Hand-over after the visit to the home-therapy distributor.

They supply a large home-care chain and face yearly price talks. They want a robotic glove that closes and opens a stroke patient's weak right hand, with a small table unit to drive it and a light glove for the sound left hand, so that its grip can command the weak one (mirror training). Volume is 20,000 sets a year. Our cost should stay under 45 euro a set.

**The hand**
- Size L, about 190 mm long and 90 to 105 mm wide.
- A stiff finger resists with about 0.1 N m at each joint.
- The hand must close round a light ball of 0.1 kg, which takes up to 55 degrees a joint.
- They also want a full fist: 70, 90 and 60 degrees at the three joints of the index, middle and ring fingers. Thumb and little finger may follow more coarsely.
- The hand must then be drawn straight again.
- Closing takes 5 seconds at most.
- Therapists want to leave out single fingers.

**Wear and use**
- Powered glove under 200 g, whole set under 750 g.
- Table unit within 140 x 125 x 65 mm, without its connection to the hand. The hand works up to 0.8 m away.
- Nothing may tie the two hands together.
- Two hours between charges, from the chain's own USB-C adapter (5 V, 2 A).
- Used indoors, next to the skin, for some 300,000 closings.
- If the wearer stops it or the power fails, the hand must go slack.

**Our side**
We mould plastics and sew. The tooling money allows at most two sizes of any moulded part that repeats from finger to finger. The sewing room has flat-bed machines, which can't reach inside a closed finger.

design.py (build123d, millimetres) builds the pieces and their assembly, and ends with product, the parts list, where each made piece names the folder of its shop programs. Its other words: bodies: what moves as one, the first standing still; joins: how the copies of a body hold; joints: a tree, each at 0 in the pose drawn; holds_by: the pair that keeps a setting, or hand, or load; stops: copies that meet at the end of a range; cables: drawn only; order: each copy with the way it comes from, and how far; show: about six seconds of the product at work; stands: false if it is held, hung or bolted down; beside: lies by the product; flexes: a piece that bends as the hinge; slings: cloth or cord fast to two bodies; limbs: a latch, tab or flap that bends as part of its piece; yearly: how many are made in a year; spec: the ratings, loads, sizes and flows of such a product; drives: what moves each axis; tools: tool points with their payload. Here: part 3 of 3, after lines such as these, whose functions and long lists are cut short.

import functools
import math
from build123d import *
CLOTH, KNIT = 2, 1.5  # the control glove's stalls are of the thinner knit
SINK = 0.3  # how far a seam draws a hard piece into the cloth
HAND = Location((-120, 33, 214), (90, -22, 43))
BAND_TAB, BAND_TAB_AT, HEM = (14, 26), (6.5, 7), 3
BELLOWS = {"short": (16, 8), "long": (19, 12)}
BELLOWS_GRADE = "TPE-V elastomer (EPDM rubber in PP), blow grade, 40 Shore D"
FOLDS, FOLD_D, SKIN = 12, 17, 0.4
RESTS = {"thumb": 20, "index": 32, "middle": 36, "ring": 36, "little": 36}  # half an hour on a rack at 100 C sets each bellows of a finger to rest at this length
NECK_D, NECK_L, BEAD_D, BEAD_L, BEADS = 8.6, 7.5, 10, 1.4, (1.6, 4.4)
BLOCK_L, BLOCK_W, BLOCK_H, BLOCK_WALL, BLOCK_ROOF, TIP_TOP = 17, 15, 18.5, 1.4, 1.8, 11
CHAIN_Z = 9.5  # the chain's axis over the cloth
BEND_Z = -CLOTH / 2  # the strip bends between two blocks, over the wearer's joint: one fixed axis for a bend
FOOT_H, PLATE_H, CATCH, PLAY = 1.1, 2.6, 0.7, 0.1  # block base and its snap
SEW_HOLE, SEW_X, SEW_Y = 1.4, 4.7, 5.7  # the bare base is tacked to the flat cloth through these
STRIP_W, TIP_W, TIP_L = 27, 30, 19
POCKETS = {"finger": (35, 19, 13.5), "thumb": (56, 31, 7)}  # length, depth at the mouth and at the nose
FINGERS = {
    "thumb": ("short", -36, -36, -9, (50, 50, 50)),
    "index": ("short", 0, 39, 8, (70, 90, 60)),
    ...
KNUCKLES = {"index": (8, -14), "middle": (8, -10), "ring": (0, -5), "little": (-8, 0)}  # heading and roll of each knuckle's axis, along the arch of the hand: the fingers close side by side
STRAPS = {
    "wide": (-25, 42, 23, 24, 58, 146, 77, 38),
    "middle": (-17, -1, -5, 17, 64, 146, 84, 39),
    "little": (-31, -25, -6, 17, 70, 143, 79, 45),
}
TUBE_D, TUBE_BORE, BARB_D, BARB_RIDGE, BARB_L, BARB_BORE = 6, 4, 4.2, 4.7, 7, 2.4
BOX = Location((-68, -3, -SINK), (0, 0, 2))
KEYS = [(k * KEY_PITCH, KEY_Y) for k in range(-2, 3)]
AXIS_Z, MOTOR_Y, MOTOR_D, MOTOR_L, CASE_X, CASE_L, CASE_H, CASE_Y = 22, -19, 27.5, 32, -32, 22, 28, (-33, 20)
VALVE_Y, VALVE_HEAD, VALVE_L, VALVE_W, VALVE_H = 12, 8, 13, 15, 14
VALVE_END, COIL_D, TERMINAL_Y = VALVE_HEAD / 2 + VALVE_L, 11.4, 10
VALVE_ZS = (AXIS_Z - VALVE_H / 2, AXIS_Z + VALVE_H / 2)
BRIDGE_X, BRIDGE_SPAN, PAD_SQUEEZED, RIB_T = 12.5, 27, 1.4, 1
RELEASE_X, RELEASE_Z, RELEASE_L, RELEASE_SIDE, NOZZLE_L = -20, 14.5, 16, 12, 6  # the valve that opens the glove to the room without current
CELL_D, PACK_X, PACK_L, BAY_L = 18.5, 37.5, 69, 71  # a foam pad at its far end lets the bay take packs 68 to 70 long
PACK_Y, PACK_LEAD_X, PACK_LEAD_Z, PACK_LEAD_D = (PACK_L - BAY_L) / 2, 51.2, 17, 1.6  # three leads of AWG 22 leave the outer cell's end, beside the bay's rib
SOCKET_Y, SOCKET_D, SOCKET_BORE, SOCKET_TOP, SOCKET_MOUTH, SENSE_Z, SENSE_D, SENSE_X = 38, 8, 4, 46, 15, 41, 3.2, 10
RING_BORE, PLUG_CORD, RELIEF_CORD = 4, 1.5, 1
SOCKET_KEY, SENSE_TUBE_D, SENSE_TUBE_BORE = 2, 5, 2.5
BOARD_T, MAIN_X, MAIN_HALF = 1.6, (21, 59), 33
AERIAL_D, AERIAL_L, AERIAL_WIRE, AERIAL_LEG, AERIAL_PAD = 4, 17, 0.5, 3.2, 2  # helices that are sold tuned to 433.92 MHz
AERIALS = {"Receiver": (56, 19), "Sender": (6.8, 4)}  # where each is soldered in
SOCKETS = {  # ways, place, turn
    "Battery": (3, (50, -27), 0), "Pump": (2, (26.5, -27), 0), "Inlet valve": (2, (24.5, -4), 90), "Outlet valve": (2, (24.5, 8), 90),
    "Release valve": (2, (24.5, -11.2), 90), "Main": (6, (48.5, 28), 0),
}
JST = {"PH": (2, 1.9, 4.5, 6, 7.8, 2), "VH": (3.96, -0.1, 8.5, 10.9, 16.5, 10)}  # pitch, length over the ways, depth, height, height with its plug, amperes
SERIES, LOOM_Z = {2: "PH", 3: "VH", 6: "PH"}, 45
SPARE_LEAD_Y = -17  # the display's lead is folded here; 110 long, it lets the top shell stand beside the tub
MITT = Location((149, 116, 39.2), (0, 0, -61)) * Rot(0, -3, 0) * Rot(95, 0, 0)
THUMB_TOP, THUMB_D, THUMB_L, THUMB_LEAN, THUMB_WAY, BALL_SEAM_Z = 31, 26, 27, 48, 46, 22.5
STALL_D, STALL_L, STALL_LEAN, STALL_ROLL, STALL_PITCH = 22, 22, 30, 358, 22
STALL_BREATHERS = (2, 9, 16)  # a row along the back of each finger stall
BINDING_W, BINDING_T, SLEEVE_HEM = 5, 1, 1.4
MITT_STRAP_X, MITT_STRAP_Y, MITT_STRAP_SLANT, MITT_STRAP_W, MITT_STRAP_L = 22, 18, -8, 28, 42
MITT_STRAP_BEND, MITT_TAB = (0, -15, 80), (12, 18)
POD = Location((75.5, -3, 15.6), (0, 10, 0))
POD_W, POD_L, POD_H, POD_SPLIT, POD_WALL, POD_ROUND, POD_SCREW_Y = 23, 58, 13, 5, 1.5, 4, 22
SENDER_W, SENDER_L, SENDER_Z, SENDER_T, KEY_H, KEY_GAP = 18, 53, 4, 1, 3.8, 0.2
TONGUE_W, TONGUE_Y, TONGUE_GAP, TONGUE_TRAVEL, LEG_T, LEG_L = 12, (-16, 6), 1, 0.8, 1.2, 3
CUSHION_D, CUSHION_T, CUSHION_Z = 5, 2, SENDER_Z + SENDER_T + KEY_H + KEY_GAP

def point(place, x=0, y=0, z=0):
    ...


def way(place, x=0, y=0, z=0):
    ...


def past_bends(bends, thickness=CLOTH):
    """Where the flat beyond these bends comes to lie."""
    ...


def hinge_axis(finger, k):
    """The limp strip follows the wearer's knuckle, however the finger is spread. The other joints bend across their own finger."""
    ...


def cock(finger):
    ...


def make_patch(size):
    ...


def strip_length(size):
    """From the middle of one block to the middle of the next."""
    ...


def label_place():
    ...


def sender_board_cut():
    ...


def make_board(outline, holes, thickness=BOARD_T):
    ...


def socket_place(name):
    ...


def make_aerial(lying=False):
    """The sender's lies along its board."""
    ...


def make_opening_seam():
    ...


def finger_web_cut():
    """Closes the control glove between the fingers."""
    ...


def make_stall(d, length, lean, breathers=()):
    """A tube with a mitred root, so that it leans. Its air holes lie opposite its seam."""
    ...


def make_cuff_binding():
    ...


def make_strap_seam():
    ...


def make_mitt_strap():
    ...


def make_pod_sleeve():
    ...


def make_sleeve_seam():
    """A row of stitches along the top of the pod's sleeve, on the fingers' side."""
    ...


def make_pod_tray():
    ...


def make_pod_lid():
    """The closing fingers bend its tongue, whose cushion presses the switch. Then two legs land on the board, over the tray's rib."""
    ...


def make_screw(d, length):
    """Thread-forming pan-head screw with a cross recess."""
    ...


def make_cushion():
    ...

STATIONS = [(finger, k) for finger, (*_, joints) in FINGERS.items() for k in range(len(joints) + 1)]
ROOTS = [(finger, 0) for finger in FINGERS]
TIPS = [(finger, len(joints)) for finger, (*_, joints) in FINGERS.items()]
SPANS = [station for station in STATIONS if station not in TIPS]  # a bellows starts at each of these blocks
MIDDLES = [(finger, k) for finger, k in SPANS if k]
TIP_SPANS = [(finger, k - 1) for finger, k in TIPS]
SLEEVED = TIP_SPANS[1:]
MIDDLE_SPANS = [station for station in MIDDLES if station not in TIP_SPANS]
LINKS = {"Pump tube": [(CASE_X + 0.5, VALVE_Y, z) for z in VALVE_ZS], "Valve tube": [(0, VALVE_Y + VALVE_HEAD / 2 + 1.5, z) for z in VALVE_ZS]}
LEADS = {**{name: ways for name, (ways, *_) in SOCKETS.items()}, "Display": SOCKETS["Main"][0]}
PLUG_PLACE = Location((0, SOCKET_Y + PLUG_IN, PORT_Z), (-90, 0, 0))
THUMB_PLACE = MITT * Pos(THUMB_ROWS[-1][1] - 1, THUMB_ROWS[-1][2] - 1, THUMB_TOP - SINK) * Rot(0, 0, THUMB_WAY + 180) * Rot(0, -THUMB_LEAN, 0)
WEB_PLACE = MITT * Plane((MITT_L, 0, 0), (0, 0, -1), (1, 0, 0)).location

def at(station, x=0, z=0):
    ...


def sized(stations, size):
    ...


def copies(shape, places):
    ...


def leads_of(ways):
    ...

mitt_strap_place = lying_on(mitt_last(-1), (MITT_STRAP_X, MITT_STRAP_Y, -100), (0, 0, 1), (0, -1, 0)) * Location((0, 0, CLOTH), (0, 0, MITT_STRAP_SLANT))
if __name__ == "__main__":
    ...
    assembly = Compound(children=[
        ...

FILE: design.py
        *copies(make_stall(STALL_D, STALL_L, -STALL_LEAN, STALL_BREATHERS), [WEB_PLACE * Location((*p, CLOTH), (0, -STALL_LEAN, 180)) for p, _ in finger_web_cut()[1]]),  # Finger stall
        THUMB_PLACE * make_stall(THUMB_D, THUMB_L, THUMB_LEAN),  # Thumb stall-1
        MITT * make_cuff_binding(),  # Cuff binding-1
        MITT * mitt_strap_place * make_mitt_strap(),  # Control glove strap-1
        MITT * mitt_strap_place * make_strap_seam(),  # Strap seam-1
        MITT * make_opening_seam(),  # Opening seam-1
        MITT * mitt_strap_place * past_bends([MITT_STRAP_BEND]) * Pos(MITT_STRAP_L - HEM - MITT_TAB[0] / 2, 0, -CLOTH) * make_patch(MITT_TAB),  # Cuff hook tab-1
        MITT * POD * Location((-POD_W / 2 - CLOTH + SINK, 0, -SLEEVE_HEM), (0, -90, 0)) * make_pod_sleeve(),  # Pod sleeve-1
        MITT * POD * Pos(0, 0, POD_H + CLOTH - SINK) * make_sleeve_seam(),  # Sleeve seam-1
        MITT * POD * make_pod_tray(),  # Pod tray-1
        MITT * POD * make_pod_lid(),  # Pod lid-1
        MITT * POD * Pos(0, 0, CUSHION_Z) * make_cushion(),  # Key cushion-1
        MITT * POD * Pos(0, 0, SENDER_Z) * make_board(*sender_board_cut(), SENDER_T),  # Sender board-1
        MITT * POD * Pos(*AERIALS["Sender"], SENDER_Z + SENDER_T) * make_aerial(lying=True),  # Sender aerial-1
        *copies(make_screw(2.2, 8), [MITT * POD * Location((0, s * POD_SCREW_Y, SENDER_Z - POD_WALL), (180, 0, 0)) for s in (-1, 1)]),  # Pod screw
    ])


ORANGE, BLACK, GREY = "#f59a23 plastic", "#202124 plastic", "#2e2f33 plastic"
ORANGE_CLOTH, BLACK_CLOTH = "#f9a638 fabric", "#1b1b1d fabric"


def made(name, material, finish, **more):
    return {name: {"folder": name.lower().replace(" ", "_"), "material": material, "finish": finish, **more}}


def bought(name, what, material, finish, **more):
    return {name: {"bought": what, "material": material, "finish": finish, **more}}


def tube(name, what="soft polyurethane tube 6 x 4, black, 5 bar", material="TPU", finish="black rubber", d=TUBE_D):
    return bought(name, what, material, finish, tube=d, flexible=True)


PIECES = [
    made("Tub", "ABS", GREY), made("Top shell", "ABS", ORANGE), made("Panel", "acrylic", BLACK), made("Light mask", "ABS", "white plastic"),
    *[made(name, "FR4", "green") for name in ("Main board", "Display board", "Sender board")],
    made("Key spring", "stainless steel 304", "nickel"),
    bought("Pressure sensor", "pressure sensor XGZP6859D, -100 to 200 kPa, 3.3 V", "PPS-GF40", BLACK, grams=0.5),
    *[bought(f"Socket {n}", f"JST {series} socket, {n} ways, {JST[series][-1]} A", "PA6", "white plastic", grams=0.1 * n) for n, series in SERIES.items()],
    *[bought(f"Lead plug {n}", f"JST {series} plug, {n} ways, {JST[series][-1]} A", "PA6", "white plastic", grams=0.1 * n) for n, series in SERIES.items()],

    *[bought(f"{name} aerial", f"helical aerial 433 MHz, 50 ohm, {AERIAL_D} x {AERIAL_L}, {leg} leg", "copper", "copper", grams=0.4) for name, leg in zip(AERIALS, ("straight", "bent"))],
    bought("Battery", "lithium-ion pack, two 18650 in parallel, 3.7 V 4000 mAh, with 6 A protection board and thermistor", "steel", "blue plastic", grams=92),
    bought("Pump", "diaphragm air pump with brushed motor, 6 V 5 W, 5 l/min, +150 and -85 kPa", "steel", "zinc steel", grams=135),
    bought("Solenoid valve", "miniature 3/2 solenoid air valve, 6 V 0.9 W, 2 bar, 4 mm barbs", "steel", "zinc steel", grams=14),
    bought("Release valve", "miniature 2/2 solenoid air valve, open without current, 6 V 0.45 W, 2 bar, 3 mm nozzle", "steel", "zinc steel", grams=7),
    bought("Silencer", "porous PE silencer for a 4 mm barb", "HDPE", "white plastic", grams=0.2),
    bought("Relief valve", "cartridge relief valve, 140 kPa, for a 5.8 mm bore", "acetal (POM)", "red plastic", grams=0.7),
    *[made(name, "foam", "dark grey foam") for name in ("Battery pad", "Bay pad", "Pump pad", "End pad", "Valve pad", "Release pad", "Motor sleeve")],
    made("Motor clamp", "ABS", BLACK), made("Valve clamp", "ABS", BLACK), made("Battery cover", "ABS V0", BLACK),
    *map(tube, LINKS), *[tube(name, "silicone tube 5 x 2.5, 3 bar", "silicone", "white rubber", SENSE_TUBE_D) for name in ("Sensor tube", "Release tube")],
    made("Air socket", "acetal (POM)", "white plastic"), made("Hose plug", "acetal (POM)", BLACK),
    {name: {"bought": f"ORING {RING_BORE}x{cord}"} for name, cord in (("Plug seal", PLUG_CORD), ("Relief seal", RELIEF_CORD))}, {"Foot": {"bought": "FOOT 10x3"}},
    {name: {"bought": f"TAPPING {size}"} for name, size in (("Case screw", "2.9x13"), ("Board screw", "2.9x13"), ("Clamp screw", "2.9x9.5"), ("Display screw", "2.2x6"), ("Pod screw", "2.2x8"))},
    tube("Hose"), *[tube(f"{finger.title()} {name}") for finger in FINGERS for name in ("feed tube", "tube")],
    *[made(name, "fabric", BLACK_CLOTH) for name in ("Hand back", "Palm band", "Wrist band", "Band hook tab", "Wide hook tab", "Narrow hook tab")],
    *[made(name, "fabric", BLACK_CLOTH) for name in ("Control glove back", "Inner cuff", "Outer cuff", "Control glove palm", "Finger web", "Finger stall", "Thumb stall", "Control glove strap", "Cuff hook tab", "Pod sleeve")],
    *[made(name, "fabric", ORANGE_CLOTH) for name in ("Thumb pocket", "Finger pocket", "Finger sleeve", "Knuckle web", *[f"{name.title()} strap" for name in STRAPS], *[f"{finger.title()} knuckle strip" for finger in FINGERS])],
    *[made(f"{size.title()} {name}", "fabric", ORANGE_CLOTH) for size in BELLOWS for name in ("finger strip", "tip strip")],
    *[bought(name, "polyester sewing thread, Tex 60", "fabric", "#c96f1a fabric") for name in ("Short edge seam", "Long edge seam", "Short tip seam", "Long tip seam", "Knuckle seam", "Web seam", "Thumb seam", "Wide tab seam", "Narrow tab seam")],
    *[bought(name, "polyester sewing thread, Tex 60", "fabric", "#3a3a3d fabric") for name in ("Band seam", "Palm seam", "Ball seam", "Opening seam", "Strap seam", "Sleeve seam")],
    bought("Cuff binding", "fold-over elastic binding tape, 14 mm", "fabric", BLACK_CLOTH),
    made("Block base", "PA6", BLACK), made("Block", "ABS", GREY), made("Tip block", "ABS", GREY),
    *[made(f"{size.title()} bellows", "PP", BLACK, grade=BELLOWS_GRADE, flexible=True) for size in BELLOWS],
    *[made(f"{size.title()} {name}", "PP", BLACK) for size in BELLOWS for name in ("inlet barb", "nipple", "end plug")],
    *[bought(name, "three-way stopcock valve, T bore, two 4 mm barbs in line and an open side port, quarter turn between its own stops, 3 bar", material, "white plastic") for name, material in (("Stopcock body", "PC"), ("Stopcock handle", "HDPE"))],
    made("Valve label", "PET", "white plastic"),
    made("Manifold base", "ABS", BLACK), made("Manifold lid", "ABS", GREY), made("Distributor", "ABS", "white plastic"), made("Distributor plug", "ABS", "white plastic"),
    made("Pod tray", "ABS", BLACK), made("Pod lid", "ABS", BLACK), bought("Key cushion", "self-adhesive rubber bumper 5 x 2, 40 Shore A", "rubber", "black rubber"),
]


def nth(name, among, one):
    return f"{name}-{list(among).index(one) + 1}"


def every(name, count):
    return [f"{name}-{k + 1}" for k in range(count)]


def of_size(name, among, span):
    size = FINGERS[span[0]][0]
    return nth(f"{size.title()} {name}", sized(among, size), span)


def following(station):
    return station[0], station[1] + 1


def base(station):
    return nth("Block base", STATIONS, station)


def cap(station):
    return nth("Tip block", TIPS, station) if station in TIPS else nth("Block", SPANS, station)


def fitting(station):
    return of_size("end plug", TIPS, station) if station in TIPS else of_size("nipple", MIDDLES, station) if station[1] else of_size("inlet barb", ROOTS, station)


def bellows(span):
    return of_size("bellows", SPANS, span)


def strip(span):
    return f"{span[0].title()} knuckle strip-1" if not span[1] else of_size("tip strip", TIP_SPANS, span) if span in TIP_SPANS else of_size("finger strip", MIDDLE_SPANS, span)


def seam(span):
    return of_size("tip seam", TIP_SPANS, span) if span in TIP_SPANS else of_size("edge seam", MIDDLE_SPANS, span)


def pocket(tip):
    return "Thumb pocket-1" if tip == TIPS[0] else nth("Finger pocket", TIPS[1:], tip)


def sleeve(span):
    return nth("Finger sleeve", SLEEVED, span)


def under(finger):
    return "Palm band-1" if finger == "thumb" else "Hand back-1"


def link(station):
    return f"{station[0]} phalanx {station[1]}" if station[1] else "hand and unit"


def joint(span):
    return f"{span[0]} " + ("tip" if span in TIP_SPANS else "middle" if span[1] else "base")


def stroke(span):
    size, *_, bends = FINGERS[span[0]]
    return BELLOWS[size][1] + bends[span[1]]


def lead(kind, name):
    return nth(f"{kind} {LEADS[name]}", leads_of(LEADS[name]), name)


def put(names, toward=(0, 0, 1), travel=45):
    return {"put": [names] if isinstance(names, str) else names, "from": toward, "travel": travel}


def laid(names, how="threaded"):
    return {"put": [names] if isinstance(names, str) else names, "in_place": how}


def chain(finger):
    """Bellows and fittings are pushed together in turn, and a hot jaw welds each neck all round. The chain is heat-set on a rack at its slack length, and tested for leaks."""
    steps = [step for s in SPANS if s[0] == finger for step in (put(bellows(s), way(at(s), x=1), 20), put(fitting(following(s)), way(at(following(s)), x=1), 20))]
    return {"group": f"{finger} chain", "steps": [{"put": [fitting((finger, 0))]}, *steps]}


def plug_top(name, pin):
    pitch, *_, top, _ = JST[SERIES[LEADS[name]]]
    return point(socket_place(name), pitch * (pin - (LEADS[name] - 1) / 2), 0, top)


def wire(name, pin, d, colour, *way_points):
    """One core of a lead, through (place, direction) into its plug."""
    way_points += ((plug_top(name, pin), way(socket_place(name), z=-1)),)
    return {"d": d, "finish": f"{colour} plastic", "through": [["hand and unit", list(p), list(w)] for p, w in way_points]}


def battery_wire(pin, colour):
    x, y, bend = PACK_LEAD_X + (PACK_LEAD_D + PLAY) * (pin - 1), -BAY_L / 2, 3.2 * PACK_LEAD_D
    top = plug_top("Battery", pin)
    crown = ((x + top.X) / 2, (y - bend + top.Y) / 2, top.Z + bend + 0.5), (top.X - x, top.Y - y + bend, 0)
    return wire("Battery", pin, PACK_LEAD_D, colour, ((x, y, PACK_LEAD_Z), (0, -1, 0)), ((x, y - bend, PACK_LEAD_Z + bend), UP), ((x, y - bend, LOOM_Z), UP), crown)


def pump_wire(pin, colour):
    x, y = CASE_X + MOTOR_L + 4.5, MOTOR_Y + TERMINAL_Y * (2 * pin - 1)
    return wire("Pump", pin, 1.2, colour, ((x, y, AXIS_Z), (1, 0, 0)), ((x + 7, y, AXIS_Z + 8), UP), ((x + 14, (y + SOCKETS["Pump"][1][1]) / 2, LOOM_Z), (1, -pin, 0)))


def valve_wire(name, z, y, pin, colour):
    x = VALVE_HEAD / 2 + 1.8 + pin
    return wire(name, pin, 0.9, colour, ((x, VALVE_Y - COIL_D / 2, z), (0, -1, 0)), ((x, y, z + 5), UP), ((x, y - pin, LOOM_Z - 7), UP), ((x + 9, plug_top(name, pin).Y, LOOM_Z), (1, 0, 0)))


def release_wire(pin, colour):
    x, y = RELEASE_X - 3 - 1.2 * pin, SOCKET_Y - RELEASE_SIDE / 2 + 1.3
    end = plug_top("Release valve", pin).Y
    return wire("Release valve", pin, 0.9, colour, ((x, y, RELEASE_Z), (0, -1, 0)), ((x, y - 7, RELEASE_Z + 8), UP), ((x + 6, VALVE_Y, LOOM_Z - 6 + pin), (0.6, -1, 0.2)), ((BRIDGE_X, end, LOOM_Z), (1, 0, 0)))


def display_wire(pin):
    a, b = plug_top("Main", pin), plug_top("Display", pin)
    x, high, low = sum(MAIN_X) / 2 + 1.2 * (pin - 1), LOOM_Z + 1.5, LOOM_Z - 8.5
    fold = [((x + 2, SPARE_LEAD_Y + 5, high), (-0.2, -1, 0)), ((x, SPARE_LEAD_Y, (high + low) / 2), DOWN), ((x - 2, SPARE_LEAD_Y + 5, low), (-0.2, 1, 0))]
    return wire("Display", pin, 0.9, "white" if pin else "red", (a, UP), ((x + 3, a.Y - 8, high), (-0.2, -1, 0)), *fold, ((x - 9, b.Y - 8, low), (-0.3, 1, 0)))


def closing(fingers, share):
    return {joint(span): round(share * stroke(span)) for span in SPANS if span[0] in fingers}


def shut(fingers):
    return {f"{finger} valve": 90 * (finger in fingers) for finger in FINGERS}


TABS = {"wide": every("Wide hook tab", 2), "middle": every("Narrow hook tab", 4)[:2], "little": every("Narrow hook tab", 4)[2:]}
STALLS, WEBBED = every("Finger stall", 4), ("index", "middle")
CONTROL_GLOVE = [*[f"{name}-1" for name in ("Control glove back", "Inner cuff", "Outer cuff", "Control glove palm", "Control glove strap", "Cuff hook tab", "Finger web", "Thumb stall", "Ball seam", "Cuff binding", "Pod sleeve", "Pod tray", "Pod lid", "Key cushion", "Sender board", "Sender aerial", "Opening seam", "Strap seam", "Sleeve seam")], *STALLS, *every("Pod screw", 2)]
TRIM = {("index", 0): ["Knuckle web-1", "Web seam-1"], ("little", 0): ["Knuckle seam-1"], TIP_SPANS[0]: ["Thumb seam-1"]}
VALVES = {finger: (nth("Stopcock body", FINGERS, finger), nth("Stopcock handle", FINGERS, finger)) for finger in FINGERS}
PINCH = 14  # bent alike, the joints bring the pads of thumb and index together here. It is shown so, though the thumb's shorter rest lets the index finger run ahead
FIST_SHARE, THUMB_SHARE = 0.85, 0.55  # of their strokes; for a fist the thumb's valve is shut. Left-out fingers are shown straight, without the spring of their folds
UP, DOWN = (0, 0, 1), (0, 0, -1)
DORSAL, PALMAR, MITT_OUT, MITT_ALONG, POD_OUT = way(HAND, z=1), way(HAND, z=-1), way(MITT, z=1), way(MITT, x=1), way(MITT * POD, z=1)
KEY_SWING = round(math.degrees(TONGUE_TRAVEL / (LEG_L / 2 - TONGUE_Y[0])), 1)

# The relief valve sets the peak; pieces are proved to the pump's stall.
FOLD_AREA = math.pi / 16 * (FOLD_D + NECK_D - SKIN) ** 2
WORKING_BAR, PEAK_BAR, PROOF_BAR, STROKE_SECONDS = 1.2, 1.4, 1.5, 2.5
JOINT_DEPTH, FOLD_RATE, STRIP_MPA = 8, 3.9, 0.3  # mm; N for each mm that a fold is drawn past its rest; the neoprene's modulus


def net_torque(span, bar):
    """What an unbowed bellows leaves at the end of its joint's stroke."""
    size, turn, arm = FINGERS[span[0]][0], math.radians(stroke(span)), CHAIN_Z - BEND_Z + JOINT_DEPTH
    folds = FOLD_RATE * (BELLOWS[size][0] + turn * arm - RESTS[span[0]]) / FOLDS
    cloth = STRIP_MPA * STRIP_W * CLOTH * turn * JOINT_DEPTH / (strip_length(size) - 2 * SEW_X - SEW_HOLE)
    return round(((0.1 * bar * FOLD_AREA - folds) * arm - cloth * JOINT_DEPTH) / 1000, 2)


JOINS = [
    ["Panel-1", "Top shell-1", "glue"], ["Pressure sensor-1", "Main board-1", "solder"],
    ["Receiver aerial-1", "Main board-1", "solder"], ["Sender aerial-1", "Sender board-1", "solder"], ["Bay pad-1", "Battery-1", "glue"],
    *[[spring, "Display board-1", "solder"] for spring in every("Key spring", len(KEYS))],
    *[[lead("Socket", name), "Display board-1" if name == "Display" else "Main board-1", "solder"] for name in LEADS],
    *[[lead("Lead plug", name), lead("Socket", name), "press"] for name in LEADS],
    ["Battery pad-1", "Battery-1", "glue"], ["Pump pad-1", "Tub-1", "glue"], ["Valve pad-1", "Solenoid valve-2", "glue"], ["Motor sleeve-1", "Pump-1", "glue"],
    *[[pad, "Pump-1", "glue"] for pad in every("End pad", 2)], ["Release pad-1", "Tub-1", "glue"], ["Release pad-1", "Release valve-1", "glue"], ["Key cushion-1", "Pod lid-1", "glue"],
    ["Release tube-1", "Air socket-1", "press"], ["Release tube-1", "Release valve-1", "press"], ["Hose plug-1", "Air socket-1", "snap"],
    *[[foot, "Tub-1", "glue"] for foot in every("Foot", 4)],
    *[[f"{a}-{k}", b.format(k), "press"] for k in (1, 2) for a, b in (("Pump tube", "Pump-1"), ("Pump tube", "Solenoid valve-{}"), ("Valve tube", "Solenoid valve-{}"), ("Valve tube", "Air socket-1"), ("Silencer", "Solenoid valve-{}"))],
    ["Sensor tube-1", "Air socket-1", "press"], ["Sensor tube-1", "Pressure sensor-1", "press"], ["Hose-1", "Hose plug-1", "press"], ["Hose-1", "Distributor-1", "press"],
    ["Palm band-1", "Hand back-1", "sew"], ["Manifold base-1", "Hand back-1", "sew"], ["Manifold lid-1", "Manifold base-1", "snap"],
    *[["Wrist band-1", other, "sew"] for other in ("Hand back-1", "Band hook tab-1", "Band seam-1")],  # the hook tab lies in the palm band's loop pile
    *[["Control glove strap-1", other, "sew"] for other in ("Inner cuff-1", "Cuff hook tab-1")],  # and this one in the outer cuff's
    *[[cuff, other, "sew"] for cuff in ("Inner cuff-1", "Outer cuff-1") for other in ("Control glove back-1", "Control glove palm-1")],
    *[[plug, "Distributor-1", "glue"] for plug in every("Distributor plug", 2)], ["Valve label-1", "Thumb feed tube-1", "glue"],
    *[[name, under(finger), "sew"] for finger in FINGERS for name in (base((finger, 0)), strip((finger, 0)))],
    *[[base(following(span)), strip(span), "sew"] for span in SPANS],
    *[[a, b, "sew"] for f, k in MIDDLES for a, b in ((base((f, k)), strip((f, k))), (strip((f, k - 1)), strip((f, k))), (seam((f, k)), strip((f, k))), (seam((f, k)), strip((f, k - 1))))],
    *[[pocket(following(span)), strip(span), "sew"] for span in TIP_SPANS],
    *[[sleeve(s), other, "sew"] for s in SLEEVED for other in (strip((s[0], s[1] - 1)), strip(s))],
    *[["Knuckle web-1", strip((finger, 0)), "sew"] for finger in WEBBED],
    *[["Web seam-1", other, "sew"] for other in ("Knuckle web-1", strip(("middle", 1)))],
    *[["Knuckle seam-1", other, "sew"] for other in (strip(("little", 0)), "Hand back-1")], ["Thumb seam-1", "Thumb pocket-1", "sew"],
    *[[cap(station), base(station), "snap"] for station in STATIONS],
    *[[bellows(span), fitting(end), "weld"] for span in SPANS for end in (span, following(span))],
    *[[f"{f.title()} {name}-1", other, "press"] for f in FINGERS for name, other in (("feed tube", "Distributor-1"), ("feed tube", VALVES[f][0]), ("tube", VALVES[f][0]), ("tube", fitting((f, 0))))],
    *[[f"{name.title()} strap-1", other, "sew"] for name in STRAPS for tab in TABS[name] for other in (tab, tab.replace("hook tab", "tab seam"))],
    *[[tab, panel, "sew"] for name in STRAPS for tab, panel in zip(TABS[name], ("Hand back-1", "Palm band-1" if name == "wide" else "Wrist band-1"))],  # hooks in the loop pile
    *[[name, "Control glove palm-1", "sew"] for name in ("Control glove back-1", "Finger web-1", "Thumb stall-1", "Ball seam-1", "Cuff binding-1", "Pod sleeve-1")],
    *[[stall, "Finger web-1", "sew"] for stall in STALLS],
    *[[f"{name} seam-1", f"{panel}-1", "sew"] for name, panel in (("Palm", "Palm band"), ("Opening", "Control glove back"), ("Strap", "Control glove strap"), ("Sleeve", "Pod sleeve"))],
    ["Pod sleeve-1", "Pod lid-1", "clamp"],  # the sleeve is stretched over the pod, which slides out for a new cell
]

ORDER = [
    {"put": ["Tub-1"]},
    {"group": "battery", "steps": [{"put": ["Battery-1"]}, put("Bay pad-1", (0, 1, 0), 8)]},
    put("@battery"), put(["Pump pad-1", "Release pad-1"]), put("Battery pad-1"), put("Battery cover-1"),
    {"group": "air set", "steps": [
        {"put": ["Pump-1"]}, laid("Motor sleeve-1", "wound"), put("End pad-1", (-1, 0, 0), 8), put("End pad-2", (1, 0, 0), 8), put(every("Pump tube", 2), (1, 0, 0), 12),
        *[step for k in (1, 2) for step in ({"group": f"valve {k}", "steps": [{"put": [f"Solenoid valve-{k}"]}, put(f"Silencer-{k}", (0, -1, 0), 10)]}, put(f"@valve {k}", (1, 0, 0), 12))],
        laid(every("Valve tube", 2)), put("Air socket-1", (0, 1, 0), 12), put("Release tube-1", (-1, 0, 0), 8), put("Release valve-1", (-1, 0, 0), 8),
        {"group": "relief valve", "steps": [{"put": ["Relief valve-1"]}, put("Relief seal-1", DOWN, 6)]}, put("@relief valve", UP, 10),
    ]},
    put("@air set"), put("Valve pad-1"), put(["Motor clamp-1", "Valve clamp-1"]), put(every("Clamp screw", 4)),
    {"group": "main board", "steps": [{"put": ["Main board-1"]}, put(["Pressure sensor-1", "Receiver aerial-1", *[lead("Socket", name) for name in SOCKETS]], UP, 10)]},
    put("@main board"), put(every("Board screw", 2)), put([lead("Lead plug", name) for name in SOCKETS], UP, 15), laid("Sensor tube-1"),
    {"group": "lid", "steps": [
        {"put": ["Display board-1"]}, put(lead("Socket", "Display"), DOWN, 10), put([*every("Key spring", len(KEYS)), "Light mask-1"], UP, 10), put("Top shell-1"),
        put(every("Display screw", 4), DOWN), put("Panel-1"), put(lead("Lead plug", "Display"), DOWN, 15),
    ]},
    put("@lid"), put(every("Case screw", 4), DOWN), put(every("Foot", 4), DOWN, 10),
    {"group": "hose plug", "steps": [{"put": ["Hose plug-1"]}, put("Plug seal-1", (0, -1, 0), 6)]},
    {**put("@hose plug", (0, 1, 0), 20), "turn": {"at": PLUG_PLACE.position, "axis": (0, 1, 0), "angle": 90}},
    {"group": "powered glove", "steps": [
        # The bare bases are tacked on while the cloth lies open; only then are pockets, sleeves and wrist band closed under them
        {"put": ["Hand back-1"]}, put("Palm band-1", PALMAR), laid("Palm seam-1"),
        *[put(strip(span), way(at(span), z=1), 12) for span in SPANS],
        *[laid(seam(span)) for span in MIDDLES], put("Knuckle web-1", DORSAL, 8), laid(["Knuckle seam-1", "Web seam-1"]),
        *[put(base(station), way(at(station), z=1), 12) for station in STATIONS], put("Manifold base-1", DORSAL, 20),
        *[put(pocket(tip), way(at(tip), z=-1), 8) for tip in TIPS], laid("Thumb seam-1"),
        *[put(sleeve(span), way(at(span), z=-1), 8) for span in SLEEVED],
        put("Band hook tab-1", PALMAR, 10), laid("Wrist band-1", "wound"), laid("Band seam-1"),
        # All sewing is done before a chain comes near: chain and strip are limp, and its flanges are pushed into their bases one after another
        *[step for finger in FINGERS for step in (chain(finger), put(f"@{finger} chain", way(at((finger, 1)), z=1), 25))],
        *[step for name in STRAPS for step in (put(TABS[name][0], DORSAL, 10), put(TABS[name][1], PALMAR, 10), laid(f"{name.title()} strap-1"), laid([tab.replace("hook tab", "tab seam") for tab in TABS[name]]))],
        {"group": "distributor", "steps": [{"put": ["Distributor-1"]}, *[put(f"Distributor plug-{k}", way(HAND * BOX, y=side), 12) for k, side in ((1, -1), (2, 1))]]},
        put("@distributor", DORSAL, 20),
        *[step for f in FINGERS for step in (laid("Thumb feed tube-1") if f == "thumb" else put(f"{f.title()} feed tube-1", way(HAND * BOX, x=1), 16), put(list(VALVES[f]), way(HAND * cock(f), x=1), 8))],
        *[put(cap(station), way(at(station), z=1), 22) for station in STATIONS],
        *[laid(f"{finger.title()} tube-1") for finger in FINGERS], put("Valve label-1", way(HAND * label_place() * Rot(0, 35, 0), z=1), 10),
    ]},
    put("@powered glove"), laid("Hose-1"), put("Manifold lid-1", DORSAL, 25),
    {"group": "control glove", "steps": [
        {"put": ["Control glove back-1"]}, put(["Inner cuff-1", "Outer cuff-1"], -MITT_ALONG, 15), put("Control glove palm-1", MITT_OUT), put("Finger web-1", MITT_ALONG, 15), *[put(stall, MITT_ALONG, 20) for stall in STALLS],
        put("Thumb stall-1", MITT_OUT, 20), laid("Ball seam-1"), laid("Cuff binding-1", "wound"), put("Cuff hook tab-1", -MITT_OUT, 10), put("Control glove strap-1", -MITT_OUT, 20), laid(["Opening seam-1", "Strap seam-1"]),
        {"group": "grip pod", "steps": [
            {"put": ["Pod tray-1"]}, {"group": "sender", "steps": [{"put": ["Sender board-1"]}, put("Sender aerial-1", POD_OUT, 10)]}, put("@sender", POD_OUT, 15),
            {"group": "pod lid", "steps": [{"put": ["Pod lid-1"]}, put("Key cushion-1", -POD_OUT, 10)]},
            put("@pod lid", POD_OUT, 15), put(every("Pod screw", 2), -POD_OUT, 15),
        ]},
        put("@grip pod", POD_OUT, 25), put("Pod sleeve-1", POD_OUT, 25), laid("Sleeve seam-1"),
    ]},
    put("@control glove"),
]

product = {
    "name": "Pneumatic hand rehabilitation glove",
    "yearly": 20000,
    "pieces": {name: entry for group in PIECES for name, entry in group.items()},
    "bodies": {
        "hand and unit": ["Tub-1", "Hand back-1"],
        **{link(end): [base(end), cap(end), fitting(end), bellows(span), strip(span), *([seam(span)] if span[1] else []), *([pocket(end)] if end in TIPS else []), *([sleeve(span)] if span in SLEEVED else []), *TRIM.get(span, [])] for span in SPANS for end in [following(span)]},
        **{f"{finger} valve handle": [VALVES[finger][1]] for finger in FINGERS},
    },
    "joins": JOINS,
    "joints": [
        *[{"name": joint(s), "type": "hinge", "on": link(s), "moves": link(following(s)), "at": point(at(s), (BLOCK_L + BELLOWS[FINGERS[s[0]][0]][0]) / 2, 0, BEND_Z), "axis": hinge_axis(*s), "range": [0, stroke(s)], "flexes": bellows(s)} for s in SPANS],
        *[{"name": f"{f} valve", "type": "hinge", "on": "hand and unit", "moves": f"{f} valve handle", "at": point(HAND * cock(f)), "axis": way(HAND * cock(f), z=1), "range": [0, 90], "holds_by": list(VALVES[f])} for f in FINGERS],
    ],
    "limbs": [{"name": "grip key", "of": "Pod lid-1", "box": [[-TONGUE_W / 2 - 0.5, TONGUE_Y[0], SENDER_Z + SENDER_T], [TONGUE_W / 2 + 0.5, TONGUE_Y[1] + 0.5, POD_H + 1]], "at": point(MITT * POD, 0, TONGUE_Y[0], POD_H - POD_WALL / 2), "axis": way(MITT * POD, x=-1), "range": [0, KEY_SWING], "with": ["Key cushion-1"]}],
    "stops": [{"joint": "grip key", "at": KEY_SWING, "between": ["grip key", "Sender board-1"]}, *[{"joint": joint(s), "at": 0, "between": [fitting(s), fitting(following(s))]} for s in SPANS]],
    "slings": [
        *[[name, link(span), link(following(span))] for span in SPANS for name in (strip(span), *([seam(span)] if span[1] else []), *([sleeve(span)] if span in SLEEVED else []))],
        ["Knuckle web-1", *[link((finger, 1)) for finger in WEBBED]], ["Web seam-1", link(("index", 1)), link(("middle", 2))],
        ["Knuckle seam-1", link(("little", 0)), link(("little", 1))],
    ],
    "drives": [{"joint": joint(s), "by": [fitting(s), bellows(s)], "rated": net_torque(s, WORKING_BAR), "peak": net_torque(s, PEAK_BAR), "speed": round(stroke(s) / STROKE_SECONDS)} for s in SPANS],
    "tools": [{"on": pocket(tip), "at": point(at(tip), 0, 0, -POCKETS["finger"][1]), "payload_kg": 0.1} for tip in TIPS],
    "order": ORDER,
    # Rails: 5 V 2 A from the USB-C socket to the charger (0.8 A, paused while the pump runs); 3.7 V from the battery through its 10 A plug and 5 A fuse:
    # 2.5 A on the closing stroke, and 2.8 A at 3.3 V, where the controller ends the session; 6 V 2 A from the synchronous step-up converter,
    # of which pump and valves take 1.2 A, and the pump's ramped start the rest; 3.3 V 150 mA for controller, receiver, sensor, keys and display.
    # Pump: Q1, lead "Pump". Inlet and outlet valve: Q2 and Q3, their own leads. Release valve: straight on the 6 V rail. Thermistor: the charger, lead "Battery".
    # Pressure sensor: on the main board's I2C bus. Four keys and the display: the same bus, through the six-way lead.
    # Stop: the start and pause key has a latching touch chip of its own, and its wire GO holds Q5 on, which feeds the converter. That key, a pulled lead,
    # the controller or a flat battery each kill the 6 V rail: the pump stops, and the release valve lets pressure and vacuum out of the glove.
    # The control glove has a CR1220 cell, which feeds the transmitter only while it sends. Its grip switch reaches the receiver by radio, with a matched helix at each end.
    "cables": [
        *[battery_wire(pin, colour) for pin, colour in enumerate(("black", "white", "red"))],
        *[pump_wire(pin, colour) for pin, colour in enumerate(("red", "black"))],
        *[valve_wire(name, z, y, pin, colour) for name, z, y in zip(("Inlet valve", "Outlet valve"), VALVE_ZS, (-1, 2)) for pin, colour in enumerate(("red", "black"))],
        *[release_wire(pin, colour) for pin, colour in enumerate(("red", "black"))],
        *[display_wire(pin) for pin in range(LEADS["Display"])],
    ],
    "show": [
        {"move": {joint(span): PINCH for span in SPANS}, "seconds": 0.7}, {"move": closing(FINGERS, 0), "seconds": 0.6},
        {"move": shut(["thumb"]), "seconds": 0.4}, {"move": closing(KNUCKLES, FIST_SHARE), "seconds": 2.1}, {"move": closing(KNUCKLES, 0), "seconds": 2.1},
        {"move": shut(KNUCKLES), "seconds": 0.4}, {"move": closing(["thumb"], THUMB_SHARE), "seconds": 1.3}, {"move": closing(["thumb"], 0), "seconds": 1.3}, {"move": shut([]), "seconds": 0.4},
    ],
    "stands": False,  # the glove is worn; the unit stands on its feet
    "beside": [*CONTROL_GLOVE, "grip key"],
    "spec": {
        "grams": 660,
        "volts": 3.7, "watts": 6, "run_hours": 2,
        "loads": [{"in": name, "bar": PROOF_BAR} for name in ("Air socket-1", "Distributor-1", "Short bellows-1", "Long bellows-1")],
        "flows": [{"of": "air", "bar": PROOF_BAR, "in": [0, SOCKET_Y, AXIS_Z], "out": point(at(tip), -BLOCK_L, 0, CHAIN_Z), "open": {f"{tip[0]} valve": 0}, "shut": {f"{tip[0]} valve": 90}, "bore": 1.5} for tip in TIPS],
    },
}
